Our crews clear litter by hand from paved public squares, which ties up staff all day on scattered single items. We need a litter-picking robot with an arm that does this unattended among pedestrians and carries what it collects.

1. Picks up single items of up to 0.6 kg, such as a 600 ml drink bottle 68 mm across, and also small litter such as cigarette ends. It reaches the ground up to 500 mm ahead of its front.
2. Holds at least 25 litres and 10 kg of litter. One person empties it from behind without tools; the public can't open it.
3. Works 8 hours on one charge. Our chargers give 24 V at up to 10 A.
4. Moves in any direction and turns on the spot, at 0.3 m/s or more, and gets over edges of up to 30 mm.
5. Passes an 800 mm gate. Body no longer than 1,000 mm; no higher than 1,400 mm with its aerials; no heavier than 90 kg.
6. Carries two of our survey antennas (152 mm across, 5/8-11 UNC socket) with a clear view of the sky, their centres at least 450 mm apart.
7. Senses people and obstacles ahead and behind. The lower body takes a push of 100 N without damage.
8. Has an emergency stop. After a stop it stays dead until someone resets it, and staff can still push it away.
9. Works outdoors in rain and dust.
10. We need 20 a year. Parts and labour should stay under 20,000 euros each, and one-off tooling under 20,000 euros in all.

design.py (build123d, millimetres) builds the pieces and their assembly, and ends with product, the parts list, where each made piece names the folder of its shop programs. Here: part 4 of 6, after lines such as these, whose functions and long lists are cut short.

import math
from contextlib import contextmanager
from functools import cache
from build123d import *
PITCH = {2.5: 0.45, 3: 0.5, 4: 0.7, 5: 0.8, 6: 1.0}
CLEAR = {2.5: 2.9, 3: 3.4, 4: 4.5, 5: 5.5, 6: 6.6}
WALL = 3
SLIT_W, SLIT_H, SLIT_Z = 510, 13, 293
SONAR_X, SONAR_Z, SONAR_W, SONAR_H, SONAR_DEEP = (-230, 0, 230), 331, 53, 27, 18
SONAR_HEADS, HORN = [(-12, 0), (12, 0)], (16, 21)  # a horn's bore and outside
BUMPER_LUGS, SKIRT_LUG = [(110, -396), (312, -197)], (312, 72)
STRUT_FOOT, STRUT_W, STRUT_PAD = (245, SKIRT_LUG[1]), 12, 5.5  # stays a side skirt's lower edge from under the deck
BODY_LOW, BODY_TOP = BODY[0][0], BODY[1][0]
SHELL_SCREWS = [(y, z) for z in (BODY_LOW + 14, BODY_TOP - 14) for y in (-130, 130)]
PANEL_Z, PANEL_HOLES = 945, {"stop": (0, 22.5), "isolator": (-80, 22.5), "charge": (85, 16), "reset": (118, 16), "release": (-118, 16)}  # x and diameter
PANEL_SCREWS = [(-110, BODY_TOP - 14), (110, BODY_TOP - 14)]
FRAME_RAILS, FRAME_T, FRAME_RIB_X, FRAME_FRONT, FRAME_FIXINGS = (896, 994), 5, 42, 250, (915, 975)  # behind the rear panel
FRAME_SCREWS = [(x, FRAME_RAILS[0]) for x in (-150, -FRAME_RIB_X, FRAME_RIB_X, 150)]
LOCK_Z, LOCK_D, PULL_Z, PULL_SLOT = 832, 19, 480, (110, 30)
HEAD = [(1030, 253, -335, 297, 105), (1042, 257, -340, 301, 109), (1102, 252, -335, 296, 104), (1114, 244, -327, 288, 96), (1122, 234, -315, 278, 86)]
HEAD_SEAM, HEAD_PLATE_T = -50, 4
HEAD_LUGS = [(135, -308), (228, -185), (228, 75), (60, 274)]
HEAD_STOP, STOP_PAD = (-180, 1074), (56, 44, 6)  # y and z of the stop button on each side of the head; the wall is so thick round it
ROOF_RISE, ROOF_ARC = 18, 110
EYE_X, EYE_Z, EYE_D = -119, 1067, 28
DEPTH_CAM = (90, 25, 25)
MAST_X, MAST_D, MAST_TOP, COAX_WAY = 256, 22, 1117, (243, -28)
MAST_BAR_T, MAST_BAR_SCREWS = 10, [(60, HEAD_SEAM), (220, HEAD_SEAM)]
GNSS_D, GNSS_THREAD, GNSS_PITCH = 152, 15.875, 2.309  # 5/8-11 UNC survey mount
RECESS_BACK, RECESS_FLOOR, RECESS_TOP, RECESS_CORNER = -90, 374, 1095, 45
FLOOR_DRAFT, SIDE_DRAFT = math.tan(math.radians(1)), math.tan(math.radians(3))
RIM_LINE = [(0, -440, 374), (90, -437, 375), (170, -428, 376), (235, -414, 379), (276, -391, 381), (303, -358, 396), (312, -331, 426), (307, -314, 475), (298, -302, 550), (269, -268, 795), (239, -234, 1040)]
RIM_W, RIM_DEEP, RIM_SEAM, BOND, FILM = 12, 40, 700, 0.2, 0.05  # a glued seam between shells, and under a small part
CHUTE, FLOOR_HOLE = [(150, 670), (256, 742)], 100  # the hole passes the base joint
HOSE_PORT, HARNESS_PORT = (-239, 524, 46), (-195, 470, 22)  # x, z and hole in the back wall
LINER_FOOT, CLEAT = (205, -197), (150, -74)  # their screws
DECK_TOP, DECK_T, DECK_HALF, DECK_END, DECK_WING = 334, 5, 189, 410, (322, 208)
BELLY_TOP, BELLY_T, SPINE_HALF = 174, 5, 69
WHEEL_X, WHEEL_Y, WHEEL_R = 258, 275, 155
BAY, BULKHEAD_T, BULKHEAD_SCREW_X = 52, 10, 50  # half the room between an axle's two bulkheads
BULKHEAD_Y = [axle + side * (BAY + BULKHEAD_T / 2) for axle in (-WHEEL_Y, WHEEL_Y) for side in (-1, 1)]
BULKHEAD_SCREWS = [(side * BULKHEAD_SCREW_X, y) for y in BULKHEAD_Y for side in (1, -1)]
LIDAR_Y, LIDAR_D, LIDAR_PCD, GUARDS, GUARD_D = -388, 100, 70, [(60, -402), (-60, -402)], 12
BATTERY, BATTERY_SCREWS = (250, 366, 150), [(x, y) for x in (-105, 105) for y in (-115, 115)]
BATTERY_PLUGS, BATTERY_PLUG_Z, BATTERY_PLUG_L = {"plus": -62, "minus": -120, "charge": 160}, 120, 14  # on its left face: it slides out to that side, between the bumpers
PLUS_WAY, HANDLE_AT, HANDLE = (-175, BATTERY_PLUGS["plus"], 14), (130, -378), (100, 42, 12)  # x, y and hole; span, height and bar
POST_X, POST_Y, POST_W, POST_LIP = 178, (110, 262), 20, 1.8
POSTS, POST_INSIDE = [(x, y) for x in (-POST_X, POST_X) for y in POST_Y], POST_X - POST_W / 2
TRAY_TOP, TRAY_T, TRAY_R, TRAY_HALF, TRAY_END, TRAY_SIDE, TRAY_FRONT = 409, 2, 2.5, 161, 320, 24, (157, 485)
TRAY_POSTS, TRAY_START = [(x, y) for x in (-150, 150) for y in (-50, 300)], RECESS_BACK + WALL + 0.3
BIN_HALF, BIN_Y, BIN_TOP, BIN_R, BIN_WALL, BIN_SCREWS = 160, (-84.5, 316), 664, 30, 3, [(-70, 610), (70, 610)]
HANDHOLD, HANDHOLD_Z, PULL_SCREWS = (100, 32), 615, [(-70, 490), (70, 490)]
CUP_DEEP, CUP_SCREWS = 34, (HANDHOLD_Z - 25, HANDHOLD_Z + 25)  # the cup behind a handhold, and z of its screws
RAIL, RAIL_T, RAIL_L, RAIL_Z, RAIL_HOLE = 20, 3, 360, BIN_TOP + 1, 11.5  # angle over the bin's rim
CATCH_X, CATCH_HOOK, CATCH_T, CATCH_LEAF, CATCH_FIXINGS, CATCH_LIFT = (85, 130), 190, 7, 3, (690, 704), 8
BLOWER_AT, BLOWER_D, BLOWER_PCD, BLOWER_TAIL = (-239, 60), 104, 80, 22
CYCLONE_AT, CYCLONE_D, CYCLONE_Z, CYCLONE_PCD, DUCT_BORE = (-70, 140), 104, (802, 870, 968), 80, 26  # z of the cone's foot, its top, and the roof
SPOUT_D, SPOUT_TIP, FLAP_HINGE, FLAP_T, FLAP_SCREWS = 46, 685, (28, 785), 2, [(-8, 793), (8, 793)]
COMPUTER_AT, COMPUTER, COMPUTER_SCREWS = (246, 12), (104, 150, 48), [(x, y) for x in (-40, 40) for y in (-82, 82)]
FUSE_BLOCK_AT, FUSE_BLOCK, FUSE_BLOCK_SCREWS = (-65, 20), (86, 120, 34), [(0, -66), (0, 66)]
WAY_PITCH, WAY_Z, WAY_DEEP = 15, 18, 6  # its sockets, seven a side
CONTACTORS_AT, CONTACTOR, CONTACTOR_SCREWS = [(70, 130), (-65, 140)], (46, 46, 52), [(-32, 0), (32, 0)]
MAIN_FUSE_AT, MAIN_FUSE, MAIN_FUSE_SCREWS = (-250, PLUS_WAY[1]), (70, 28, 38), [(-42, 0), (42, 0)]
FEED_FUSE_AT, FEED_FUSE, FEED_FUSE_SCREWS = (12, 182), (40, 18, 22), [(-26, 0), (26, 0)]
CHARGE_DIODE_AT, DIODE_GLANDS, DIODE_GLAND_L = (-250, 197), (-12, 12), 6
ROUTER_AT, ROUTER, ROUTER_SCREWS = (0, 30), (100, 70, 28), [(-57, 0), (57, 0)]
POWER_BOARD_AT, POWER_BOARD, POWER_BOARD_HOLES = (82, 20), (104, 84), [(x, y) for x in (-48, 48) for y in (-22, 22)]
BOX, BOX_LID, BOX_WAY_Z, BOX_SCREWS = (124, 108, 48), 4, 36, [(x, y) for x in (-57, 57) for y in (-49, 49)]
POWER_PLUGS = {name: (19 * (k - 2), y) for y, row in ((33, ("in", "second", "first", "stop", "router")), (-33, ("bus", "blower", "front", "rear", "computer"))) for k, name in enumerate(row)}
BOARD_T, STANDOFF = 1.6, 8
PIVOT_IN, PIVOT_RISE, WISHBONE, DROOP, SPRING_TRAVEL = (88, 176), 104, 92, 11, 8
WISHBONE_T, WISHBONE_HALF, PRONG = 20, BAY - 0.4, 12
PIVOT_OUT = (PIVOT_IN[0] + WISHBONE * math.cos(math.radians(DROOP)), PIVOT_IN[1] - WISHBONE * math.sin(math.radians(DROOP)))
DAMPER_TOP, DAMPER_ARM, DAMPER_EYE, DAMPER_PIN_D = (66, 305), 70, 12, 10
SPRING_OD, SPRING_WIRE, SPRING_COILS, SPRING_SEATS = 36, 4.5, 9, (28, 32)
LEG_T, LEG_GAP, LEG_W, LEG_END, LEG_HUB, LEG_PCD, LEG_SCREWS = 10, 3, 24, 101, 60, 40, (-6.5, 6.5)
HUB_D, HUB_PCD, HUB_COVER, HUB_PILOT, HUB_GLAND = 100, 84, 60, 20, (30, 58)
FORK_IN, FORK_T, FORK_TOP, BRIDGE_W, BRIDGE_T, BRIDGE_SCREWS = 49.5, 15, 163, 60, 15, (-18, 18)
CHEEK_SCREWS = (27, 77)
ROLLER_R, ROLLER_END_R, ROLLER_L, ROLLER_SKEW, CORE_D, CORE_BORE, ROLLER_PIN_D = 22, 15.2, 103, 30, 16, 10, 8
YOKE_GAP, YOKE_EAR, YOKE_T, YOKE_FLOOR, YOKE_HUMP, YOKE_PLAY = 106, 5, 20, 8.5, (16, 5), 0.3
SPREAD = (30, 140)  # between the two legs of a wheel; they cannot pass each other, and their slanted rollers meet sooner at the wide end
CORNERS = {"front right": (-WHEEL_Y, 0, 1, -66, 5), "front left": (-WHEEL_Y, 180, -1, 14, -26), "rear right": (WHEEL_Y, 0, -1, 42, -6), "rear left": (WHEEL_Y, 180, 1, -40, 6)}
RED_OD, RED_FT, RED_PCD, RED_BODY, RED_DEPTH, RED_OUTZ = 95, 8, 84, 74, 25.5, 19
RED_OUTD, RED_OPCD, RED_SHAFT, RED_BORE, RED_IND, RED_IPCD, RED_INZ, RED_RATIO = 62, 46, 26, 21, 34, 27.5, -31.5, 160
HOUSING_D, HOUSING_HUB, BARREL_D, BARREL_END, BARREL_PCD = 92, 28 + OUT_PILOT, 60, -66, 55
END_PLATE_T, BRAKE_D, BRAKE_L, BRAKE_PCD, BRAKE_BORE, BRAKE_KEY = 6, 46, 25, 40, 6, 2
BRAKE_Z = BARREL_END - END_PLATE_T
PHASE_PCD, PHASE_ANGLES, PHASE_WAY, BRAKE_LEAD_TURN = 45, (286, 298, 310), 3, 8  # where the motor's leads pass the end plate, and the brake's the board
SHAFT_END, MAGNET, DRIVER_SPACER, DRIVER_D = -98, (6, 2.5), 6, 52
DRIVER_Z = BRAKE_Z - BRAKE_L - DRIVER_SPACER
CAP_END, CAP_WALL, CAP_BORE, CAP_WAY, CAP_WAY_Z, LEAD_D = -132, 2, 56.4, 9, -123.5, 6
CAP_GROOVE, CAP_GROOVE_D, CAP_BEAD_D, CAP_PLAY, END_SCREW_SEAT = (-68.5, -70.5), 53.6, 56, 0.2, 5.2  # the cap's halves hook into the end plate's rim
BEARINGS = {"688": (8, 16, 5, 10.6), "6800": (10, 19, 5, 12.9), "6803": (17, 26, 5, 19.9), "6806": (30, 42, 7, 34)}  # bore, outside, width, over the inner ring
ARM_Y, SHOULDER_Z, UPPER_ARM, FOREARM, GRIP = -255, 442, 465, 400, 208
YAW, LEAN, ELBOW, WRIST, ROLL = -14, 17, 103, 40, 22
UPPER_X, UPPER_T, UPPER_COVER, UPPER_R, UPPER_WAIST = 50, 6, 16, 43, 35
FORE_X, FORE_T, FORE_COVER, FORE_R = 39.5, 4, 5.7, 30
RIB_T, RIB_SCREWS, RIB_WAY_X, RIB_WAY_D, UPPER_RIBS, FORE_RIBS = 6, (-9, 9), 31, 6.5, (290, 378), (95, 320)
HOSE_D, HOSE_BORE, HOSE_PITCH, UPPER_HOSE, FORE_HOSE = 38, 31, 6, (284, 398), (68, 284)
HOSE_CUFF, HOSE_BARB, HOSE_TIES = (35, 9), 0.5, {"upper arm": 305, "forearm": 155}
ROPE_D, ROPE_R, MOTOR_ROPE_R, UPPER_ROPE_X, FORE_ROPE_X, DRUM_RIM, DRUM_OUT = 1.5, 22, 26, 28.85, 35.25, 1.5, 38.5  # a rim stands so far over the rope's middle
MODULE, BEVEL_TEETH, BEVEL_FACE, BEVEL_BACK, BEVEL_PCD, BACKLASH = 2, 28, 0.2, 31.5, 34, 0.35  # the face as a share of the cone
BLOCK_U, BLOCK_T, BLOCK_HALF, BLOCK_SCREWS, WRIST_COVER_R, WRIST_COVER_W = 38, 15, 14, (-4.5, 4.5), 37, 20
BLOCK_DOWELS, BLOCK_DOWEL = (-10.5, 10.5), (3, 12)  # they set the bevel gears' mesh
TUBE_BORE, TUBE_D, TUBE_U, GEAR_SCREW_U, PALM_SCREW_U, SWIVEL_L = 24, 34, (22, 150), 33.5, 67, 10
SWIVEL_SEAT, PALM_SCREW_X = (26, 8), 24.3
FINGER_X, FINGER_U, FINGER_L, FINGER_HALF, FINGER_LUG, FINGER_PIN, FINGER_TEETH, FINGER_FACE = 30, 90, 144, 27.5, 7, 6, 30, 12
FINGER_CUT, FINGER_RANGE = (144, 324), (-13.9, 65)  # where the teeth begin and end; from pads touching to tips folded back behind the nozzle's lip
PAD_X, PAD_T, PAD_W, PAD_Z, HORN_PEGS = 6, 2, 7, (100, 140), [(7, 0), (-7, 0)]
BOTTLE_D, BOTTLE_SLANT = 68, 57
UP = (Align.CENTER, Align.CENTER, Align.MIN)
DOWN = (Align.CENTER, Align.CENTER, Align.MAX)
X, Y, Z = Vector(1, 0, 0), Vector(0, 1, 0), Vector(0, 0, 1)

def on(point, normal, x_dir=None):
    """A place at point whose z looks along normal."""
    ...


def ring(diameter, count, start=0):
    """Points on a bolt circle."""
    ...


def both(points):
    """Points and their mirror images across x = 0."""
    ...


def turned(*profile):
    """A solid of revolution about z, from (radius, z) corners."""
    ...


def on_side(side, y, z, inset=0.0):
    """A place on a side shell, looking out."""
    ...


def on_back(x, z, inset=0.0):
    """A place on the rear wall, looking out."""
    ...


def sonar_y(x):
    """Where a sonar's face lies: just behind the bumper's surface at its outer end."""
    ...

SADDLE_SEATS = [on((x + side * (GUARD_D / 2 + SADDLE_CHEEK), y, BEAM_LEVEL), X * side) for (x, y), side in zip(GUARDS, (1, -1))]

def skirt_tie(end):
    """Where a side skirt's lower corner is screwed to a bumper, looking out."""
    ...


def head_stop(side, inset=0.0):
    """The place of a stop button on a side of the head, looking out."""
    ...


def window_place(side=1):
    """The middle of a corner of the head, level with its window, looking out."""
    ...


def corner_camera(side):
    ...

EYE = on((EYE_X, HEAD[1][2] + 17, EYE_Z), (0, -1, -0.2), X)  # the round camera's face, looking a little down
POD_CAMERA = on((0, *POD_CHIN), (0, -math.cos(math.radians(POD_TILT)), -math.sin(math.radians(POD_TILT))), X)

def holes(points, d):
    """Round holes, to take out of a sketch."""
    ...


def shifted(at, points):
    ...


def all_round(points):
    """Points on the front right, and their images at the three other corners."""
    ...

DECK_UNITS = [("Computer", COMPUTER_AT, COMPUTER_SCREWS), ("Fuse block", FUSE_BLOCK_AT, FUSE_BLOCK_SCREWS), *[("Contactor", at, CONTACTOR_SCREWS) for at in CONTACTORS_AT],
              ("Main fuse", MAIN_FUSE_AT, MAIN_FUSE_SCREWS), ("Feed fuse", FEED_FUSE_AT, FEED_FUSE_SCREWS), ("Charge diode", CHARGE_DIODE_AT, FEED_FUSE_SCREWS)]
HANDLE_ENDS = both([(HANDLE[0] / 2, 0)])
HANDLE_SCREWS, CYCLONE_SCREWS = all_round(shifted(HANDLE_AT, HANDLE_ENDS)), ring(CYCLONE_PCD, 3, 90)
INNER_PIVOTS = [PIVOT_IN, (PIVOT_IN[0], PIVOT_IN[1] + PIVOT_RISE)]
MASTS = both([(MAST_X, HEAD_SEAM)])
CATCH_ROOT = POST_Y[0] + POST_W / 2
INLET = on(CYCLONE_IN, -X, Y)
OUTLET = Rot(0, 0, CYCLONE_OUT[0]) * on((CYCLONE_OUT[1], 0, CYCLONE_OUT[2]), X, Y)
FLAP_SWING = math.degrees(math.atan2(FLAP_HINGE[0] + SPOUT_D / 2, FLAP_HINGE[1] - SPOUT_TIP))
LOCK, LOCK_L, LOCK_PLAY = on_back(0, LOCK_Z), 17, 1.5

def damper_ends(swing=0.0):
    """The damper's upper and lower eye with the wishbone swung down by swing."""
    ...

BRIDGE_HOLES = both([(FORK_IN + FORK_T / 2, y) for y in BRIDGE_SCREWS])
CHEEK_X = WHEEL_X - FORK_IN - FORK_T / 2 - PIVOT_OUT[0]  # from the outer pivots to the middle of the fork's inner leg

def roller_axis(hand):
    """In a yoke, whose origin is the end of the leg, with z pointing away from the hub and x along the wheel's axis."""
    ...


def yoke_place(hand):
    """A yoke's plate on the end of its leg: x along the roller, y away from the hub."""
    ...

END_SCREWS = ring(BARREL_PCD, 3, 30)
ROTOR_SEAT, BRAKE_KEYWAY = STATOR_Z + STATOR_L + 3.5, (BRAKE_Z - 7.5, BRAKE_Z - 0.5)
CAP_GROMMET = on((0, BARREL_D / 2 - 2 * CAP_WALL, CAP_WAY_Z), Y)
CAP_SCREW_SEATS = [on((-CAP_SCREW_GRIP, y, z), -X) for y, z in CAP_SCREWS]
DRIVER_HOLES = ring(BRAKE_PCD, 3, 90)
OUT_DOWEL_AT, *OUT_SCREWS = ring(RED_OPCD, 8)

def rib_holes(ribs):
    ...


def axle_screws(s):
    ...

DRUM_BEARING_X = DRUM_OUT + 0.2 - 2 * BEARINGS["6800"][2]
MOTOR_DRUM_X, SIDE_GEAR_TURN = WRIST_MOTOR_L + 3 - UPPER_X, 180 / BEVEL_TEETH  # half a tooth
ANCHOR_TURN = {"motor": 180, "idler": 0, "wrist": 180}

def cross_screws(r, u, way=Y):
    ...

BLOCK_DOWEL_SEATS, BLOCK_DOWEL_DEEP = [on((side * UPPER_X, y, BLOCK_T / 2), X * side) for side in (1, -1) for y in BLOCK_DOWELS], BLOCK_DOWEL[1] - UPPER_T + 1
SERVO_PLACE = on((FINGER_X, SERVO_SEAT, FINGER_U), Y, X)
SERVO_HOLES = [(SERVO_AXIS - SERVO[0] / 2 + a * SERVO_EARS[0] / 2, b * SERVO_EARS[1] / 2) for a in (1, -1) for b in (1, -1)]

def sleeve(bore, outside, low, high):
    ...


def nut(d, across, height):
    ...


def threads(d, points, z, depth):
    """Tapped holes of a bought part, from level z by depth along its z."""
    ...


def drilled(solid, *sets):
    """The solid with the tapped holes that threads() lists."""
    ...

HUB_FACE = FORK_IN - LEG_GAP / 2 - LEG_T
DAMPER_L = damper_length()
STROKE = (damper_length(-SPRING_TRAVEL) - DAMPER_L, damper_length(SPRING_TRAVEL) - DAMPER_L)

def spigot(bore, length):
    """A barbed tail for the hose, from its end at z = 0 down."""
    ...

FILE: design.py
def make_bottle():
    """From its base along z."""
    r = BOTTLE_D / 2
    with BuildPart() as bottle:
        with BuildSketch(Plane.XZ):
            with BuildLine():
                heel = RadiusArc((r - 9, 0), (r, 9), -9)
                flank = Polyline(heel @ 1, (r, 40), (r - 1.5, 43), (r, 46), (r, 150))
                neck = TangentArc(flank @ 1, (18, 196), tangent=(0, 1))
                Polyline(neck @ 1, (18, 198), (21, 198), (21, 214), (19, 216), (0, 216), (0, 7), (12, 6), heel @ 0)
            make_face()
        revolve(axis=Axis.Z)
    return bottle.part


# Sensors, supply and controls
LIDAR_THREADS, BATTERY_THREADS, BLOWER_THREADS = threads(4, ring(LIDAR_PCD, 3, 90), 0, 9), threads(6, BATTERY_SCREWS, 0, 12), threads(5, ring(BLOWER_PCD, 3), 0, 10)

CAMERA_THREAD = [{"male": False, "d": 4, "pitch": PITCH[4], "from": [0, -DEPTH_CAM[1] / 2, -DEPTH_CAM[2] / 2], "to": [0, 8 - DEPTH_CAM[1] / 2, -DEPTH_CAM[2] / 2]}]


def make_lidar():
    r, top = LIDAR_D / 2, SLIT_Z + 14 - BELLY_TOP
    return drilled(turned((0, 0), (r, 0), (r, 54), (r - 2, 56), (36, 56), (36, top - 4), (32, top), (0, top)), LIDAR_THREADS)


def make_battery():
    with BuildPart() as pack:
        Box(*BATTERY, align=UP)
        fillet(pack.edges().filter_by(Axis.Z), 10)
        with Locations(*[on((-BATTERY[0] / 2, y, BATTERY_PLUG_Z), -X) for y in BATTERY_PLUGS.values()]):
            Cylinder(9, BATTERY_PLUG_L, align=UP)
    return drilled(pack.part, BATTERY_THREADS)


BLOWER_INLET = on((0, BLOWER_D / 2 + BLOWER_TAIL, HOSE_PORT[1] - DECK_TOP), Y, X)


def make_blower():
    r = BLOWER_D / 2
    with BuildPart() as unit:
        add(turned((0, 0), (r - 4, 0), (r - 4, 96), (r, 100), (r, 250), (r - 12, 262), (0, 262)))
        with Locations(BLOWER_INLET):
            add(spigot(DUCT_BORE, r + BLOWER_TAIL))
            Cylinder(DUCT_BORE / 2, r + BLOWER_TAIL, align=DOWN, mode=Mode.SUBTRACT)
        with Locations((0, 0, 50)):  # exhaust slots
            with PolarLocations(r - 4, 12):
                Box(8, 6, 50, mode=Mode.SUBTRACT)
    return drilled(unit.part, BLOWER_THREADS)


def footed(size, screws):
    """A case on a flange with two or four screw holes."""
    with BuildPart() as case:
        Box(*size, align=UP)
        fillet(case.edges().filter_by(Axis.Z), 4)
        Box(*(max(size[i], 2 * max(p[i] for p in screws) + 12) for i in (0, 1)), 3, align=UP)
        extrude(holes(screws, CLEAR[4]), amount=3, mode=Mode.SUBTRACT)
    return case.part


def make_computer():
    with BuildPart() as case:
        add(footed(COMPUTER, COMPUTER_SCREWS))
        with Locations((0, 0, COMPUTER[2])):  # fins
            with GridLocations(10, 0, 9, 1):
                Box(6, COMPUTER[1], 24, mode=Mode.SUBTRACT)
    return case.part


def make_fuse_block():
    with BuildPart() as case:
        add(footed(FUSE_BLOCK, FUSE_BLOCK_SCREWS))
        with Locations(*both([(FUSE_BLOCK[0] / 2, WAY_PITCH * k, WAY_Z) for k in range(-3, 4)])):
            Box(2 * WAY_DEEP, 10, 10, mode=Mode.SUBTRACT)
            with Locations((0, 0, 6)):  # the plug's key
                Box(2 * WAY_DEEP, 3, 2, mode=Mode.SUBTRACT)
    return case.part


def make_contactor():
    return footed(CONTACTOR, CONTACTOR_SCREWS)


def make_main_fuse():
    return footed(MAIN_FUSE, MAIN_FUSE_SCREWS)


def make_feed_fuse():
    return footed(FEED_FUSE, FEED_FUSE_SCREWS)


def make_charge_diode():
    with BuildPart() as case:
        add(footed(FEED_FUSE, FEED_FUSE_SCREWS))
        with Locations(*[(x, 0, FEED_FUSE[2]) for x in DIODE_GLANDS]):
            Cylinder(5.5, DIODE_GLAND_L, align=UP)
    return case.part


BOX_THREADS = threads(3, BOX_SCREWS, BOX[2], -9)
BOX_WAYS = [on((x, math.copysign(BOX[1] / 2 - CAP_WALL, y), BOX_WAY_Z), Y * y) for x, y in POWER_PLUGS.values()]


def make_board_box():
    length, width, height = BOX
    with BuildPart() as case:
        with BuildSketch():
            RectangleRounded(length, width, 5)
        extrude(amount=height)
        with BuildSketch(Plane.XY.offset(CAP_WALL)):
            Rectangle(length - 2 * CAP_WALL, width - 2 * CAP_WALL)
            add(holes(BOX_SCREWS, 9), mode=Mode.SUBTRACT)
        extrude(amount=height, mode=Mode.SUBTRACT)
        extrude(holes(POWER_BOARD_HOLES, CLEAR[3]), amount=CAP_WALL, mode=Mode.SUBTRACT)
        with Locations(*BOX_WAYS):
            Cylinder(CAP_WAY / 2, 4 * CAP_WALL, mode=Mode.SUBTRACT)
    return drilled(case.part, BOX_THREADS)


def make_box_lid():
    with BuildPart() as lid:
        with BuildSketch():
            RectangleRounded(*BOX[:2], 5)
            add(holes(BOX_SCREWS, CLEAR[3]), mode=Mode.SUBTRACT)
        extrude(amount=BOX_LID)
    return lid.part


HANDLE_THREADS = threads(6, HANDLE_ENDS, 0, 13)


def make_lifting_handle():
    span, height, bar = HANDLE
    with BuildPart() as bow:
        with BuildLine() as path:
            FilletPolyline((-span / 2, 0, 0), (-span / 2, 0, height - bar / 2), (span / 2, 0, height - bar / 2), (span / 2, 0, 0), radius=14)
        with BuildSketch():
            with Locations((-span / 2, 0)):
                Circle(bar / 2)
        sweep(path=path.wire())
    return drilled(bow.part, HANDLE_THREADS)


SLOT_NUT_THREAD = threads(4, [(0, 0)], 1.3, -4.4)


def make_slot_nut():
    """Its shoulders bear under the slot's lips at z = 0; the slot runs along x."""
    side = [(3.4, -3.1), (5, -1.4), (5, 0), (2.9, 0), (2.9, 1.3)]
    with BuildPart() as part:
        with BuildSketch(Plane.YZ):
            Polygon(*side, *[(-y, z) for y, z in reversed(side)], align=None)
        extrude(amount=5, both=True)
    return drilled(part.part, SLOT_NUT_THREAD)


def make_router():
    return footed(ROUTER, ROUTER_SCREWS)


def make_sonar():
    with BuildPart() as case:
        with BuildSketch():
            SlotOverall(SONAR_W, SONAR_H)
        extrude(amount=2 - SONAR_DEEP)
        extrude(holes(SONAR_HEADS, HORN[1]), amount=-4, mode=Mode.SUBTRACT)
        with Locations(*[(x, y, -4) for x, y in SONAR_HEADS]):  # the transducers' faces
            Cylinder(HORN[0] / 2, 2.5, align=UP)
    return case.part


def make_sonar_horn():
    return sleeve(*HORN, -4, 1.5)


def make_depth_camera():
    with BuildPart() as camera:
        with BuildSketch():
            SlotOverall(*DEPTH_CAM[:2])
        extrude(amount=-DEPTH_CAM[2])
        with Locations((-32, 0), (-14, 0), (18, 0), (32, 0)):
            Cylinder(4.5, 2, mode=Mode.SUBTRACT)
    return drilled(camera.part, CAMERA_THREAD)


def make_eye_camera():
    r = EYE_D / 2
    return turned((0, -26), (r, -26), (r, 2), (r - 3, 2), (r - 5, -1), (5, -1), (0, 0.5))


def make_antenna_base():
    r, bore = GNSS_D / 2, GNSS_THREAD / 2
    return turned((bore, 0), (13, 0), (29, 21), (56, 28), (r - 2, 37), (0, 37), (0, 19), (bore, 19))


def make_antenna_rim():
    r = GNSS_D / 2
    return turned((0, 37), (r - 1, 37), (r, 39.5), (r - 1.5, 43), (r - 7, 45.5), (0, 45.5))


def make_antenna_dome():
    with BuildPart() as dome:
        with BuildSketch(Plane.XZ):
            with BuildLine():
                crown = TangentArc((0, 60), (GNSS_D / 2 - 8, 45.5), tangent=(1, 0))
                Polyline(crown @ 1, (0, 45.5), crown @ 0)
            make_face()
        revolve(axis=Axis.Z)
    return dome.part


def make_whip():
    return turned((0, -12), (3, -12), (3, 0), (5.5, 0), (5.5, 8), (4.8, 8), (4.8, 36), (3, 62), (2.2, 122), (0, 122))


def make_whip_nut():
    return nut(6, 10, 5.2)


def panel_unit(d, *head):
    """A control that goes in from outside: threaded barrel and contacts behind z = 0, head in front."""
    return turned((0, -42), (d / 2 - 1, -42), (d / 2 - 1, -16), (d / 2, -16), (d / 2, 0), *head)


def make_stop_button():
    return panel_unit(22, (15, 0), (15, 10), (10, 10), (10, 18), (20, 20), (20, 27), (14, 32), (0, 33))


def make_isolator():
    with BuildPart() as switch:
        add(panel_unit(22, (16, 0), (16, 8), (0, 8)))
        Box(8, 34, 24, align=UP)
    return switch.part


def make_charge_socket():
    with BuildPart() as inlet:
        add(panel_unit(15.8, (11, 0), (11, 3), (8, 3), (8, 10), (6.5, 10), (6.5, 8), (0, 8)))
        with Locations(*both([(2.5, 0, 8)])):  # its two contacts are sleeves, sunk in the insert
            Cylinder(1.25, 8, align=DOWN, mode=Mode.SUBTRACT)
    return inlet.part


def make_charge_cap():
    return turned((8, 4), (10.5, 4), (10.5, 12), (9.5, 13), (0, 13), (0, 10), (8, 10))


def make_release_switch():
    with BuildPart() as switch:
        add(panel_unit(15.8, (9, 0), (9, 4), (7, 5), (7, 9), (0, 9)))
        with Locations((0, 0, 9)):
            Box(2, 6, 12, align=DOWN, mode=Mode.SUBTRACT)
    return switch.part


def make_reset_button():
    return panel_unit(15.8, (9, 0), (9, 1.5), (6, 2), (6, 3), (0, 3))


def make_switch_nut():
    return nut(22, 27, 5)


def make_socket_nut():
    return nut(15.8, 19, 3)


def make_lock_barrel():
    return turned((6.05, 0.3 - LOCK_L), (LOCK_D / 2 - 0.1, 0.3 - LOCK_L), (LOCK_D / 2 - 0.1, 0), (12, 0), (11, 3), (6.05, 3))


LOCK_THREAD = threads(4, [(0, 0)], -LOCK_L - 1.9, 9)


def make_lock_plug():
    with BuildPart() as plug:
        add(turned((0, -LOCK_L), (6, -LOCK_L), (6, 3.1), (9, 3.1), (9, 7), (0, 7)))
        with Locations((0, 0, -LOCK_L)):
            Box(8, 8, 1.9, align=DOWN)
        with Locations((0, 0, 7)):
            Box(6, 36, 18, align=UP)
    return drilled(plug.part, LOCK_THREAD)


def make_lock_nut():
    return nut(LOCK_D - 0.2, 22, 4)


def make_lock_washer():
    return sleeve(4.3, 12, 0, 1)


def grommet(hole, bore, wall=WALL, lip=3):
    r, thick = hole / 2, min(lip, 2)
    return turned((bore / 2, -thick), (r + lip, -thick), (r + lip, 0), (r, 0), (r, wall), (r + lip, wall), (r + lip, wall + thick), (bore / 2, wall + thick))


def make_floor_grommet():
    """Closes the floor round the base joint; z = 0 is the floor's underside."""
    r, bore = FLOOR_HOLE / 2, RED_BODY / 2 - 1
    return turned((bore, 1), (r - 2, 1), (r - 2, -1.5), (r + 3, -1.5), (r + 3, 0), (r, 0), (r, WALL), (r + 3, WALL), (r + 3, WALL + 1.5), (r - 2, WALL + 1.5), (r - 2, WALL), (bore, WALL))


def make_cap_grommet():
    return grommet(CAP_WAY, 5, CAP_WALL, 1.5)


def make_lead_grommet():
    return grommet(CAP_WAY, LEAD_D, CAP_WALL, 1.5)


def make_rib_grommet():
    return grommet(RIB_WAY_D, 3.5, RIB_T, 1.5)


def make_hose_grommet():
    return grommet(HOSE_PORT[2], HOSE_D + 1)


def make_harness_grommet():
    return grommet(HARNESS_PORT[2], 16)


def make_deck_grommet():
    """Pushed in from above: a cone leads its barb through the deck, whose underside is z = 0."""
    r, bore, barb, top = PLUS_WAY[2] / 2, 4, 0.7, DECK_T + 2
    return turned((bore, -3), (r - 1, -3), (r + barb, 0), (r, 0), (r, DECK_T), (r + 3, DECK_T), (r + 3, top), (bore, top))


# ======== Where each copy goes, on which body, and in which order ========

places, bodies, joins, joints, couples, drives = {}, {"frame": []}, [], [], [], []
loops, stops, springs, limbs = [], [], [], []
benches = [[]]


def xyz(v):
    return [round(c, 4) + 0.0 for c in v]


def along(place, way=Z):
    """A direction of a place, in the product's frame."""
    return xyz((place * Pos(way)).position - place.position)


def copy(piece, place, body):
    places.setdefault(piece, []).append(place)
    name = f"{piece}-{len(places[piece])}"
    bodies.setdefault(body, []).append(name)
    return name


def put(piece, where, body="frame", way=Z, travel=60, join=None, **how):
    """One step: copies of a piece that come in together from way, which is given in the first copy's own coordinates."""
    many = where if isinstance(where, list) else [where]
    names = [copy(piece, place, body) for place in many]
    benches[-1].append({"put": names, **(how or {"from": along(many[0], way), "travel": travel})})
    if join:
        joins.extend([name, *join] for name in names)
    return names if many is where else names[0]


def unit(parts, place, way=Z, travel=60):
    """One step for all the (piece, body) parts of a bought unit; a third value is that part's own place in the unit."""
    names = [copy(piece, place * within[0] if within else place, body) for piece, body, *within in parts]
    benches[-1].append({"put": names, "from": along(place, way), "travel": travel})
    return names


@contextmanager
def bench(name, way=Z, travel=60, **how):
    """What is put inside is built aside, and then comes in as one from way."""
    benches.append([])
    yield
    steps = benches.pop()
    benches[-1] += [{"group": name, "steps": steps}, {"put": ["@" + name], **(how or {"from": xyz(way), "travel": travel})}]


def screws(piece, face, points=((0, 0),), body="frame", **how):
    """Screws whose heads bear on the face, which looks along its z."""
    return put(piece, [face * Pos(x, y) for x, y in points], body, travel=float(piece.rpartition("x")[2]) + 25, **how)


def from_below(piece, z, points, body="frame", frame=Location(), **how):
    return screws(piece, frame * on((0, 0, z), -Z, X), [(x, -y) for x, y in points], body, **how)


def bearing(size, place, inner, outer, way=Z):
    return unit([(f"Bearing {size} inner ring", inner), (f"Bearing {size} outer ring", outer)], place, way, 40)


def hinge(name, parent, child, place, axis=Z, **more):
    joints.append({"name": name, "type": "hinge", "on": parent, "moves": child, "at": xyz(place.position), "axis": along(place, axis), **more})


def drive(joint, by, rated, peak, speed, brake=False, **more):
    drives.append({"joint": joint, "by": by, "rated": rated, "peak": peak, "speed": speed, "brake": brake, **more})


def spread(corner, angle):
    """The joint value at which a wheel's two legs stand so far apart."""
    _, turn, _, outer, inner = CORNERS[corner]
    return (-1 if turn else 1) * (math.copysign(angle, inner - outer) - inner + outer)


def wheel_half(corner, hub, side, hand, angle):
    """A fork leg with its actuator, its wheel leg and two rollers; side 1 is the outer one."""
    name = f"{corner} {'outer' if side > 0 else 'inner'} leg"
    fork, spun = corner + " fork", hub * Rot(180 + angle, 0, 0)
    back = hub * on((side * FORK_IN, 0, 0), X * side, Y * side)
    leg = spun * on((side * (LEG_GAP / 2 + LEG_T), 0, 0), X * -side, Z)
    put("Fork leg", back, fork)
    case = copy("Leg actuator", back * Rot(0, 180, 0), fork)
    output = copy("Leg actuator output", leg * Pos(0, 0, -HUB_FACE), name)
    benches[-1].append({"put": [case, output], "from": along(back, -Z), "travel": 60})
    screws("Sunk screw M5x25", back * Pos(0, 0, FORK_T), ring(HUB_PCD, 4), fork)
    axis = X if along(hub, X)[0] > 0 else -X
    if side > 0:
        hinge(corner + " wheel", fork, name, hub, axis)
        drive(corner + " wheel", [case, output], 12, 30, 570, brake=True)
    else:
        hinge(corner + " spread", corner + " outer leg", name, hub, axis, range=sorted(spread(corner, a) for a in SPREAD))
        drive(corner + " spread", [case, output], 12, 30, 570, brake=True, **{"with": corner + " wheel"})
    with bench(name, along(leg), 80):
        blade = put("Wheel leg", leg, name)
        for end in (0, 1):
            roller(name, end, spun * Rot(180 * end, 0, 0) * Pos(side * (LEG_GAP + LEG_T) / 2, 0, LEG_END), hand)
    screws("Sunk screw M5x20", leg * Pos(0, 0, LEG_T), ring(LEG_PCD, 4, 45), name)
    if side < 0:
        put("Leg bearing", leg * Pos(0, 0, LEG_T), name, travel=30, join=(blade, "press"))


def roller(leg, end, seat, hand):
    """A yoke on the end of a leg, with its roller."""
    name, axis = f"{leg} roller {end + 1}", seat * roller_axis(hand)
    put("Yoke right" if hand > 0 else "Yoke left", seat * yoke_place(hand), leg, Y)
    screws("Sunk screw M4x16", seat * Pos(0, 0, YOKE_FLOOR), [(0, y) for y in LEG_SCREWS], leg)
    with bench(name, along(seat), 80):
        core = put("Roller core", axis, name)
        put("Roller tread", axis, name, travel=120, join=(core, "overmould"))
        for flip in (0, 180):
            put("Roller bush", axis * Rot(flip, 0, 0) * Pos(0, 0, ROLLER_L / 2), name, join=(core, "press"))
        put("Roller pin", axis * Pos(0, 0, -YOKE_GAP / 2), leg, travel=120)
    for flip in (0, 180):
        screws("Sunk screw M4x12", axis * Rot(flip, 0, 0) * Pos(0, 0, YOKE_GAP / 2 + YOKE_EAR), body=leg)
    hinge(name, leg, name, axis)


def pivot_faces(frame, x, z, reach):
    return [frame * on((x, side * reach, z), Y * side) for side in (1, -1)]


def suspension(corner, y, turn, hand, outer, inner, bulkheads):
    frame = Pos(0, y, 0) * Rot(0, 0, turn)
    lower, upper, fork, body, piston = (f"{corner} {part}" for part in ("wishbone", "upper wishbone", "fork", "damper", "damper rod"))
    out, hub, wall = along(frame, X), frame * Pos(WHEEL_X, 0, WHEEL_R), BAY + BULKHEAD_T
    for x, z in INNER_PIVOTS:
        for face, bulkhead in zip(pivot_faces(frame, x, z, wall), bulkheads if turn else bulkheads[::-1]):
            put("Pivot bush", face, travel=25, join=(bulkhead, "press"))
    arm = frame * Pos(PIVOT_IN[0], 0, PIVOT_IN[1]) * Rot(0, DROOP, 0)
    put("Wishbone", arm, lower, X, 200)
    top, foot = damper_ends()
    strut = frame * on(top, foot - top, Y.cross(foot - top))
    with bench(body, out, 250):
        case, rod_end, spring = copy("Damper body", strut, body), copy("Damper rod", strut, piston), copy("Damper spring", strut * Pos(0, 0, SPRING_SEATS[0]), body)
        benches[-1].append({"put": [case, rod_end, spring]})
        for piece, eye, carrier in (("Upper damper pin", top, "frame"), ("Lower damper pin", foot, lower)):
            put(piece, frame * on(eye, Y, X), carrier, -Z, 130)
            put("E clip", frame * on(eye, Y, X) * Pos(0, 0, DAMPER_EYE / 2 + 0.15), carrier, -X, 30)
    for face in pivot_faces(frame, top.X, top.Z, wall):
        screws("Cap screw M5x20", face)
    for face in pivot_faces(frame, foot.X, foot.Z, WISHBONE_HALF):
        screws("Button screw M5x22", face, body=lower)
    put("Wishbone", Pos(0, 0, PIVOT_RISE) * arm * Pos(WISHBONE, 0, 0) * Rot(0, 0, 180), upper, -X, 200)
    with bench(fork, out, 250):
        wheel_half(corner, hub, -1, hand, inner)
        for side in (1, -1):
            plate = frame * on((PIVOT_OUT[0], side * (BAY + BULKHEAD_T / 2) + BULKHEAD_T / 2, PIVOT_OUT[1]), -Y, X)
            cheek = put("Cheek", plate, fork, Z * -side)
            put("Cap screw M5x20", [frame * on((PIVOT_OUT[0] + CHEEK_X, side * wall, PIVOT_OUT[1] + v), Y * side) for v in CHEEK_SCREWS], fork)
            put("Pivot bush", [frame * on((PIVOT_OUT[0], side * wall, PIVOT_OUT[1] + v), Y * side) for v in (0, PIVOT_RISE)], fork, join=(cheek, "press"))
        with bench(fork + " outer half", out, 150):
            wheel_half(corner, hub, 1, hand, outer)
            put("Fork bridge", hub * Pos(0, 0, FORK_TOP), fork)
            screws("Cap screw M6x30", hub * Pos(0, 0, FORK_TOP + BRIDGE_T), BRIDGE_HOLES[::2], fork)
        screws("Cap screw M6x30", hub * Pos(0, 0, FORK_TOP + BRIDGE_T), BRIDGE_HOLES[1::2], fork)
    for rise, link in ((0, lower), (PIVOT_RISE, upper)):
        for side in (0, 1):
            put("Pivot screw", [pivot_faces(frame, x, z + rise, WISHBONE_HALF)[side] for x, z in (PIVOT_IN, PIVOT_OUT)], link, travel=40)
    hinge(lower, "frame", lower, arm, Y, range=[-SPRING_TRAVEL, SPRING_TRAVEL])
    hinge(upper, "frame", upper, Pos(0, 0, PIVOT_RISE) * arm, Y)
    hinge(fork, lower, fork, arm * Pos(WISHBONE, 0, 0), Y)
    hinge(body, "frame", body, strut, Y)
    joints.append({"name": piston, "type": "slide", "on": body, "moves": piston, "at": xyz(strut.position), "axis": along(strut), "range": xyz(STROKE)})
    loops.extend({"between": pair, "at": xyz(place.position), "axis": along(frame, Y)} for pair, place in (([upper, fork], Pos(0, 0, PIVOT_RISE) * arm * Pos(WISHBONE, 0, 0)), ([piston, lower], frame * Pos(foot))))
    stops.extend({"joint": lower, "at": end, "between": [rod_end, case]} for end in (-SPRING_TRAVEL, SPRING_TRAVEL))
    springs.append({"copy": spring, "from": [body, xyz((strut * Pos(0, 0, SPRING_SEATS[0])).position)], "to": [piston, xyz((strut * Pos(0, 0, DAMPER_L - SPRING_SEATS[1])).position)]})


def joint_module(name, place, case, output, turn=0):
    """Builds one joint module; its housing belongs to the body case, and the reducer's output, turned by turn, to the body output."""
    rotor, back = name + " rotor", place * Rot(0, 180, 0)
    parts = [copy("Reducer housing", place, case), copy("Reducer output", place * Rot(0, 0, turn), output), copy("Reducer input", place, rotor)]
    benches[-1].append({"put": parts, "from": along(place), "travel": 60})
    shaft = put("Rotor shaft", place, rotor, -Z)
    from_below("Cap screw M3x8", RED_INZ - 4, ring(RED_IPCD, 3), rotor, place)
    core = put("Rotor sleeve", place, rotor, -Z, 80, join=(shaft, "glue"))
    magnets = put("Rotor", place, rotor, -Z, 80, join=(core, "glue"))
    with bench(name + " stator", along(back), 120):
        housing = put("Joint housing", place, case)
        stator = put("Stator", place, case, -Z, join=(housing, "glue"))
    screws("Cap screw M3x16", place * Pos(0, 0, RED_FT), ring(RED_PCD, 6), case)
    with bench(name + " end plate", along(back), 60):
        plate = put("End plate", place, case)
        put("Lead sleeve", [place * Pos(ring(PHASE_PCD, 1, a)[0]) for a in PHASE_ANGLES], case, travel=20, join=(plate, "glue"))
        inner, outer = bearing("688", place * Pos(0, 0, BARREL_END - 3), rotor, case)
    joins.extend([[inner, shaft, "press"], [outer, plate, "glue"]])
    from_below("Cap screw M2.5x8", CAP_GROOVE[0], END_SCREWS, case, place)
    put("Brake key", place * on((0, BRAKE_BORE / 2 - 1.2, sum(BRAKE_KEYWAY) / 2), Y, Z), rotor, travel=30)
    unit([("Brake body", case), ("Brake disc", rotor)], back * Pos(0, 0, -BRAKE_Z))
    collar = put("Magnet sleeve", place, rotor, -Z, join=(shaft, "glue"))
    put("Encoder magnet", back * Pos(0, 0, -SHAFT_END), rotor, join=(collar, "glue"))
    put("Driver spacer", [back * Pos(x, y, BRAKE_L - BRAKE_Z) for x, y in DRIVER_HOLES], case)
    put("Driver board", back * Pos(0, 0, -DRIVER_Z), case)
    screws("Cap screw M3x40", back * Pos(0, 0, BOARD_T - DRIVER_Z), DRIVER_HOLES, case)
    cap = put("Motor cap", place, case, X)
    put("Lead grommet", place * CAP_GROMMET, case, join=(cap, "snap"), path=[along(place, X * -40)])
    put("Cap lid", place, case, -X)
    put("Tapping screw 2.2x6.5", [place * seat for seat in CAP_SCREW_SEATS], case, travel=30)
    put("Output dowel", place * Rot(0, 0, turn) * Pos(*OUT_DOWEL_AT, RED_OUTZ), output, travel=20)
    joins.append([plate, housing, "glue"])  # peelable flange sealant; the screws hold it
    hinge(rotor, case, rotor, place)
    couples.append({"follows": rotor, "drive": name, "ratio": -RED_RATIO, "between": [parts[2], parts[1]], "unit": True})
    drive(name, [stator, magnets], 40, 72, 90, brake=True)  # peak at the driver's 15 A
    return parts[0]


BASE = Pos(0, ARM_Y, 0) * Rot(0, 0, YAW)
SHOULDER_AXIS = BASE * Pos(0, 0, SHOULDER_Z)
UPPER = SHOULDER_AXIS * Rot(LEAN, 0, 0)
FORE = UPPER * Pos(0, 0, UPPER_ARM) * Rot(ELBOW, 0, 0)
KNUCKLE = FORE * Pos(0, 0, FOREARM) * Rot(WRIST, 0, 0)
HAND = KNUCKLE * Rot(0, 0, ROLL)
SIDES = {1: "right", -1: "left"}


def flank(link, side, x=0.0, s=0.0):
    """A place on one side of a link: x along the link, z outward."""
    return link * on((side * x, 0, s), X * side, Z)


def inward(place):
    """The same place, looking the other way, with x kept."""
    return place * Rot(180, 0, 0)


# Where a screw goes into a post's slot, looking out of it
RAIL_FACES = [on((side * POST_INSIDE, y, RAIL_Z + RAIL_T - RAIL_HOLE), X * -side, Z) for side in SIDES for y in POST_Y]
CATCH_FACES = [on((POST_INSIDE, POST_Y[0], z), -X, Z) for z in CATCH_FIXINGS]
FRAME_FACES = [on((side * POST_X, POST_Y[1] + POST_W / 2, z), Y, Z) for side in SIDES for z in FRAME_FIXINGS]


def chassis():
    put("Belly", Pos(0, 0, BELLY_TOP - BELLY_T))
    walls = [put("Bulkhead", on((0, y + BULKHEAD_T / 2, 0), -Y, X), way=Y, travel=200) for y in BULKHEAD_Y]
    from_below("Cap screw M5x16", BELLY_TOP - BELLY_T, BULKHEAD_SCREWS)
    for corner, (y, *pose) in CORNERS.items():
        suspension(corner, y, *pose, walls[2:] if y > 0 else walls[:2])
    put("Lidar", Pos(0, LIDAR_Y, BELLY_TOP), way=-Y, travel=150)
    from_below("Button screw M4x12", BELLY_TOP - BELLY_T, shifted((0, LIDAR_Y), ring(LIDAR_PCD, 3, 90)))
    put("Guard post", [Pos(x, y, BELLY_TOP) for x, y in GUARDS], travel=200)
    from_below("Cap screw M5x16", BELLY_TOP - BELLY_T, GUARDS)
    put("Battery", Pos(0, 0, BELLY_TOP), travel=200)
    from_below("Button screw M6x16", BELLY_TOP - BELLY_T, BATTERY_SCREWS)
    under, top = DECK_TOP - DECK_T, Pos(0, 0, DECK_TOP)
    with bench("deck", Z, 200):
        deck = put("Deck", Pos(0, 0, under))
        put("Deck grommet", Pos(*PLUS_WAY[:2], under), travel=20, join=(deck, "snap"))
        put("Lifting handle", [on((x, y, under), -Z, X) for x, y in all_round([HANDLE_AT])])
        screws("Button screw M6x16", top, HANDLE_SCREWS)
        with bench("base joint", Z, 150):
            reducer = joint_module("base", Pos(0, ARM_Y, DECK_TOP + HOUSING_HUB), "frame", "arm base", YAW)
        from_below("Cap screw M4x14", under, shifted((0, ARM_Y), ring(RED_PCD, 6, 30)))
        put("Post", [top * Pos(p) for p in POSTS])
        from_below("Button screw M6x16", under, POSTS)
        put("Tray post", [top * Pos(p) for p in TRAY_POSTS])
        from_below("Button screw M5x16", under, TRAY_POSTS)
        blower = put("Blower", top * Pos(BLOWER_AT))
        from_below("Button screw M5x12", under, shifted(BLOWER_AT, ring(BLOWER_PCD, 3)))
        hose_end(top * Pos(BLOWER_AT) * BLOWER_INLET, blower)
    screws("Cap screw M5x16", top, BULKHEAD_SCREWS + GUARDS)
    for piece, at, points in DECK_UNITS:
        put(piece, top * Pos(at))
        screws("Button screw M4x8", top * Pos(*at, 3), points)
    box = top * Pos(POWER_BOARD_AT)
    with bench("board box", Z, 100):
        case = put("Board box", box)
        for way in BOX_WAYS:
            put("Cap grommet", box * way, travel=20, join=(case, "snap"))
    put("Board standoff", [box * Pos(x, y, CAP_WALL) for x, y in POWER_BOARD_HOLES])
    put("Power board", box * Pos(0, 0, CAP_WALL + STANDOFF))
    screws("Cap screw M3x6", box * Pos(0, 0, CAP_WALL + STANDOFF + BOARD_T), POWER_BOARD_HOLES)
    put("Box lid", box * Pos(0, 0, BOX[2]))
    screws("Button screw M3x10", box * Pos(0, 0, BOX[2] + BOX_LID), BOX_SCREWS)
    put("Tray", Pos(0, 0, TRAY_TOP - TRAY_T), way=Z, travel=800)
    screws("Button screw M5x12", Pos(0, 0, TRAY_TOP), TRAY_POSTS)
    for face in RAIL_FACES + CATCH_FACES + FRAME_FACES:  # a sprung ball keeps each nut where it is slid
        put("Slot nut", face * Pos(0, 0, -POST_LIP), way=X, travel=BODY_TOP + 10 - face.position.Z)
    for side in SIDES:
        put("Bin rail", on((side * POST_INSIDE, POST_Y[0], RAIL_Z + RAIL_T), Y * -side, X * -side), way=X)
    for face in RAIL_FACES:
        screws("Button screw M4x8", face * Pos(0, 0, RAIL_T))
    return reducer


def skirt():
    for end, turn, halves in (("front", 0, ("Front bumper right", "Front bumper left")), ("rear", 180, ("Rear bumper left", "Rear bumper right"))):
        frame = Rot(0, 0, turn)
        with bench(end + " bumper", path=[along(frame, move) for move in (Z * 30, Y * -20, Z * 270)]):
            right = put(halves[0], frame)
            left = put(halves[1], frame, way=-X, join=(right, "glue"))
            for x in SONAR_X:
                face = frame * on((x, sonar_y(x) + 2, SONAR_Z), -Y, X)
                parts = [copy("Sonar", face, "frame"), *(copy("Sonar horn", face * Pos(at), "frame") for at in SONAR_HEADS)]
                benches[-1].append({"put": parts, "from": along(face), "travel": 60})
                joins.append([parts[0], left if x < 0 else right, "glue"])
    for seat in SADDLE_SEATS:
        screws("Button screw M4x12", seat, path=[along(seat, Z * 16), [0, 8, 0], [0, 0, -200]])
    for turn in (0, 180):
        put("Side skirt", Rot(0, 0, turn), way=X, travel=130)
        put("Tapping screw 3.5x13", [Rot(0, 0, turn) * skirt_tie(end) for end in (1, -1)], travel=40)
    from_below("Button screw M4x10", DECK_TOP - DECK_T - STRUT_PAD, all_round([STRUT_FOOT]))
    from_below("Tapping screw 3.5x13", DECK_TOP - DECK_T, all_round([*BUMPER_LUGS, SKIRT_LUG]))

def upper_body():
    here = Location()
    with bench("recess", Z, 800):
        liner = put("Liner", here)
        hood = put("Hood", here, way=Y, travel=200, join=(liner, "glue"))
        for side, word in SIDES.items():
            put(f"Chute {word}", here, way=X * -side, travel=110, join=(hood, "glue"))
            put(f"Liner foot {word}", here, way=-Z, join=(liner, "glue"))
            put("Cleat", Pos(side * CLEAT[0], CLEAT[1], BODY_TOP), way=Y, join=(hood, "glue"))
        put("Drip lip", here, way=-Z, join=(liner, "glue"))
        for piece in ("Sill", "Jamb"):
            for side, word in SIDES.items():
                put(f"{piece} {word}", here, way=Vector(side, 0, -1 if piece == "Sill" else 0.2).normalized(), travel=80, join=(liner, "glue"))
        for piece, (x, z, _) in (("Hose grommet", HOSE_PORT), ("Harness grommet", HARNESS_PORT)):
            put(piece, on((x, RECESS_BACK, z), Y), way=-Z, join=(liner, "snap"))
    from_below("Tapping screw 3.5x13", DECK_TOP - DECK_T, both([LINER_FOOT]))
    floor = RECESS_FLOOR + (ARM_Y - RIM_LINE[0][1]) * FLOOR_DRAFT
    put("Floor grommet", on((0, ARM_Y, floor - WALL), (0, -FLOOR_DRAFT, 1), X), travel=40, join=(liner, "snap"))
    plate, plate_top = Pos(0, 0, BODY_TOP), Pos(0, 0, BODY_TOP + HEAD_PLATE_T)
    with bench("head plate", Z, 100):
        put("Head plate", plate)
        axis = Pos(CYCLONE_AT)
        with bench("cyclone", -Z, 60):
            cyclone = put("Cyclone", axis)
            put("Dump flap", here, way=Y, travel=30)
            for x, z in FLAP_SCREWS:
                screws("Tapping screw 2.9x9.5", axis * on((x, FLAP_HINGE[0] + FLAP_T, z), Y))
            for end in (INLET, OUTLET):
                hose_end(axis * end, cyclone)
        screws("Tapping screw 3.5x13", plate_top * axis, CYCLONE_SCREWS)
        with bench("masts", Z, 40):
            put("Mast bar", plate_top)
            put("Mast", [plate_top * Pos(x, y, MAST_BAR_T) for x, y in MASTS])
            from_below("Sunk screw M6x25", BODY_TOP + HEAD_PLATE_T, MASTS)
        screws("Cap screw M4x14", plate_top * Pos(0, 0, MAST_BAR_T), both(MAST_BAR_SCREWS))
        put("Router", plate_top * Pos(ROUTER_AT))
        screws("Button screw M4x8", plate_top * Pos(*ROUTER_AT, 3), ROUTER_SCREWS)
    screws("Button screw M6x16", plate_top, POSTS)
    screws("Tapping screw 3.5x13", plate_top, both([CLEAT]))
    root = (CYCLONE_AT[0], CYCLONE_AT[1] + FLAP_HINGE[0], FLAP_HINGE[1])
    limbs.append({"name": "dump flap", "of": "Dump flap-1", "box": [[root[0] - SPOUT_D, root[1] - 1, BIN_TOP], [root[0] + SPOUT_D, root[1] + FLAP_T + 1, root[2]]], "at": list(root), "axis": [-1, 0, 0], "range": [0, round(FLAP_SWING, 1)]})
    with bench("head", Z, 160):
        brows = {1: put("Brow right", here)}
        pod = put("Pod", here, way=-X, travel=200, join=(brows[1], "glue"))
        brows[-1] = put("Brow left", here, way=-X, travel=120, join=(pod, "glue"))
        put("Depth camera", POD_CAMERA, join=(pod, "glue"))
        put("Eye camera", EYE, travel=80, join=(brows[-1], "glue"))
        for side, word in SIDES.items():
            with bench(word + " window", along(window_place(side)), 40):
                baffle = put(f"Baffle {word}", here)
                put("Window", corner_camera(side) * Pos(0, 0, BOND / 2), way=-Z, travel=40, join=(baffle, "glue"))
            joins.append([baffle, brows[side], "glue"])
            put("Depth camera", corner_camera(side), way=-Z, travel=100)
            screws("Button screw M4x10", corner_camera(side) * on((0, -DEPTH_CAM[1] / 2 - 4, -DEPTH_CAM[2] / 2), -Y))
            put("Stop button", head_stop(side))
            put("Switch nut", inward(head_stop(side, STOP_PAD[2] + 0.1)))
            put(f"Nape {word}", here, way=Y, travel=100, join=(brows[side], "glue"))
        put("Roof", here, join=(brows[1], "glue"))
        put("Whip", Pos(0, HEAD_SEAM, HEAD[-1][0] + ROOF_RISE))
        put("Whip nut", on((0, HEAD_SEAM, HEAD[-1][0] + ROOF_RISE - WALL), -Z))
    from_below("Tapping screw 3.5x13", BODY_TOP, both(HEAD_LUGS[:2]), path=[[0, 0, -40], [0, -200, 0]])
    from_below("Tapping screw 3.5x13", BODY_TOP, both(HEAD_LUGS[2:]))
    for x, y in MASTS:
        unit([("Antenna base", "frame"), ("Antenna rim", "frame"), ("Antenna dome", "frame")], Pos(x, y, MAST_TOP))


def shells():
    here = Location()
    put("Panel frame", here, way=Y)
    for face in FRAME_FACES:
        screws("Button screw M4x10", face * Pos(0, 0, FRAME_T))
    with bench("bin", Y, 500):
        door = put("Door", here, "bin")
        put("Door bracket", here, "bin", -Y, join=(door, "glue"))
        put("Door pull", here, "bin", -Y)
        for x, z in PULL_SCREWS:
            put("Tapping screw 3.5x13", on_back(x, z), "bin", travel=40)
        barrel_copy, plug = unit([("Lock barrel", "bin"), ("Lock plug", "lock")], LOCK)
        put("Lock nut", inward(LOCK) * Pos(0, 0, WALL + 0.1), "bin")
        put("Lock tongue", LOCK * Pos(0, 0, -LOCK_L - 2), "lock", -Z)
        put("Lock washer", inward(LOCK) * Pos(0, 0, LOCK_L + 2), "lock")
        screws("Button screw M4x8", inward(LOCK) * Pos(0, 0, LOCK_L + 3), body="lock")
        put("Bin", here, "bin", -Y, 100)
        put("Tapping screw 3.5x16", [on((x, BIN_Y[1] - BIN_WALL, z), -Y) for x, z in BIN_SCREWS + PULL_SCREWS], "bin", travel=40)
        for side, place in ((1, here), (-1, Pos(0, sum(BIN_Y), 0) * Rot(0, 0, 180))):
            put("Handhold cup", place, "bin", path=[[-10 * side, 0, 0], [0, 0, 120]])
            put("Tapping screw 3.5x13", [on((side * BIN_HALF, sum(BIN_Y) / 2, z), X * side) for z in CUP_SCREWS], "bin", travel=40)
    catch = put("Bin catch", here, path=[[-20, 0, 0], [0, 0, 40], [0, 22, 0], [0, 0, 60], [250, 0, 0]])
    for face in CATCH_FACES:
        screws("Button screw M4x12", face * Pos(0, 0, CATCH_T), path=[[-20, 0, 0], [0, 60, 0], [250, 0, 0]])
    limbs.append({"name": "bin catch", "of": catch, "box": [[CATCH_X[0] - 1, CATCH_ROOT + 4, BIN_TOP - 10], [CATCH_X[1] + 1, CATCH_HOOK + 40, BIN_TOP + 30]],
                  "at": [sum(CATCH_X) / 2, CATCH_ROOT + 4, RAIL_Z + CATCH_LEAF / 2], "axis": [1, 0, 0], "range": [0, CATCH_LIFT]})
    for side, word in SIDES.items():
        put(f"Shell {word}", here, way=X * side, travel=200)
        put("Tapping screw 3.5x13", [on_side(side, y, z) for y, z in SHELL_SCREWS], travel=40)
    with bench("rear panel", Y, 120):
        panel = put("Rear panel", here)
        put("Keeper", here, way=-Y, join=(panel, "glue"))
        for piece, lock, (x, _) in zip(("Stop button", "Isolator", "Charge socket", "Reset button", "Release switch"), ("Switch nut", "Switch nut", "Socket nut", "Socket nut", "Socket nut"), PANEL_HOLES.values()):
            put(piece, on_back(x, PANEL_Z))
            put(lock, inward(on_back(x, PANEL_Z, WALL + 0.1 + abs(x) / 700)))  # the wall falls away a little toward its sides
        put("Charge cap", on_back(PANEL_HOLES["charge"][0], PANEL_Z), travel=20)
    for x, z in PANEL_SCREWS + FRAME_SCREWS:
        put("Tapping screw 3.5x13", on_back(x, z), travel=40)
    joints.append({"name": "bin", "type": "slide", "on": "frame", "moves": "bin", "at": [0, 0, TRAY_TOP], "axis": [0, 1, 0], "range": [0, 420], "comes_out": True, "after": {"lock": 90, "bin catch": CATCH_LIFT}})
    hinge("lock", "bin", "lock", LOCK, range=[0, 90], holds_by=[barrel_copy, plug])


def hose_end(place, tail, body="frame"):
    """A hose's end, pushed over a barbed tail and held there by a clip."""
    cuff = put("Hose cuff", place, body, travel=15, join=(tail, "press"))
    put("Hose clip", place, body, travel=15, join=(cuff, "clamp"))


def hand():
    """The wrist's block with the roll shaft and the gripper."""
    block_place = KNUCKLE * Pos(0, 0, BLOCK_U)
    housing = put("Wrist block", block_place, "knuckle")
    for seat in BLOCK_DOWEL_SEATS:
        put("Wrist dowel", block_place * seat * Pos(0, 0, UPPER_T - BLOCK_DOWEL[1]), "knuckle", travel=20, join=(housing, "press"))
    rings = [bearing("6806", block_place * Pos(0, 0, k * BEARINGS["6806"][2]), "hand", "knuckle", -Z) for k in (1, 0)]
    tube = put("Suction tube", HAND, "hand", travel=100)
    joins.extend(join for inner, outer in rings for join in ([inner, tube, "press"], [outer, housing, "glue"]))
    gear = put("Roll gear", HAND, "hand", -Z)
    for face in cross_screws(18, GEAR_SCREW_U):
        screws("Cap screw M3x6", HAND * face, body="hand")
    stub, tail = unit([("Swivel spigot", "hand"), ("Swivel cuff", "hose cuff")], HAND * Pos(0, 0, TUBE_U[0]), -Z, 30)
    joins.append([stub, tube, "glue"])
    hose_end(KNUCKLE * on((0, 0, TUBE_U[0] - SWIVEL_L), -Z, X), tail, "hose cuff")
    hinge("hose swivel", "hand", "hose cuff", HAND * Pos(0, 0, TUBE_U[0]))  # the hand rolls without twisting the hose
    with bench("gripper", along(HAND), 150):
        palm, fingers = put("Palm", HAND, "hand"), {}
        for side, piece in ((1, "Driven finger"), (-1, "Following finger")):
            pivot, name = HAND * Pos(side * FINGER_X, 0, FINGER_U), f"{SIDES[side]} finger"
            with bench(name, along(HAND, X * side), 120):
                fingers[side] = put(piece, pivot, name)
                put("Finger pad", pivot * on((side * PAD_X, 0, 0), X * -side, Y * -side), name, join=(fingers[side], "glue"))
            put("Finger pin", pivot * on((0, -FINGER_HALF, 0), Y), "hand", travel=80, join=(palm, "glue"))
        servo = unit([("Servo", "hand"), ("Servo horn", "right finger")], HAND * SERVO_PLACE, -Z)
        screws("Tapping screw 2.9x9.5", inward(HAND * SERVO_PLACE) * Pos(0, 0, 2.5), SERVO_HOLES, "hand")
    for face in cross_screws(PALM_SCREW_X, PALM_SCREW_U, X):
        screws("Button screw M4x12", HAND * face, body="hand")
    put("Nozzle lip", HAND, "hand", travel=120, join=(tube, "press"))
    hinge("gripper", "hand", "right finger", HAND * Pos(FINGER_X, 0, FINGER_U), Y, range=list(FINGER_RANGE))
    hinge("left finger", "hand", "left finger", HAND * Pos(-FINGER_X, 0, FINGER_U), Y)
    couples.append({"follows": "left finger", "drive": "gripper", "ratio": -1, "between": [fingers[-1], fingers[1]]})
    drive("gripper", servo, 4, 6, 60)
    return gear


def drum(piece, place, body):
    """A rope drum on two bearings, clipped on the inner end of a stub axle."""
    with bench(body, along(place, -Z), 25):
        wheel = put(piece, place, body)
        rings = [bearing("6800", Location(place * Pos(0, 0, DRUM_BEARING_X + k * BEARINGS["6800"][2])), "forearm", body) for k in (0, 1)]
    joins.extend([outer, wheel, "glue"] for _, outer in rings)
    return wheel, [inner for inner, _ in rings]


def hose_rib(piece, place, body, way, hose_copy=None):
    """A rib, pushed over the hose that it grips, with the grommet for the gripper's lead."""
    plate = put(piece, place, body, way, 80, join=hose_copy and (hose_copy, "press"))
    put("Rib grommet", place * Pos(RIB_WAY_X, 0), body, Z, 20, join=(plate, "snap"))


def forearm():
    """Both sides are built flat on the bench, and then screwed to the ribs."""
    made = {}
    with bench("forearm ribs", along(FORE), 60):
        hose_copy = put("Forearm hose", FORE, "forearm")
        put("Hose tie", FORE * Pos(0, 0, HOSE_TIES["forearm"]), "forearm", join=(hose_copy, "tie"), in_place="tied")
        hose_rib("Forearm rib", FORE * Pos(0, 0, FORE_RIBS[0] - RIB_T / 2), "forearm", -Z, hose_copy)
    for side, word in SIDES.items():
        plate, middle = flank(FORE, side, FORE_X), flank(FORE, side)
        with bench(word + " forearm side", along(plate), 80):
            put("Forearm plate", plate, "forearm")
            for s, piece, body in ((0, "Idler drum", word + " idler"), (FOREARM, "Wrist drum", word + " side gear")):
                axle = put("Elbow axle" if (side, s) == (1, 0) else "Arm axle", middle * Pos(s, 0), "forearm")
                screws("Sunk screw M4x10", inward(plate), axle_screws(s), "forearm")
                made[body], inners = drum(piece, middle * Pos(s, 0) * Rot(0, 0, ANCHOR_TURN["wrist" if s else "idler"] + side * WRIST - ROLL), body)
                joins.extend([inner, axle, "press"] for inner in inners)
                put("Circlip", middle * Pos(s, 0, DRUM_BEARING_X - 1.05), "forearm", -Z, 20, join=(axle, "snap"))
                made[side, s] = axle
            seat = flank(KNUCKLE, side) * Rot(0, 0, SIDE_GEAR_TURN - ROLL)
            made[side, "gear"] = put("Side gear", seat, body, -Z)
            screws("Sunk screw M3x12", inward(seat) * Pos(0, 0, -24.5), ring(BEVEL_PCD, 3), body)
            made[side, "rope"] = put("Forearm rope", flank(FORE, side, FORE_ROPE_X), "forearm", in_place="wound")
        if side > 0:
            hose_rib("Hose guide", FORE * Pos(0, 0, FORE_RIBS[1] - RIB_T / 2), "forearm", -X)
        screws("Cap screw M3x10", plate * Pos(0, 0, FORE_T), rib_holes(FORE_RIBS), "forearm")
    return made
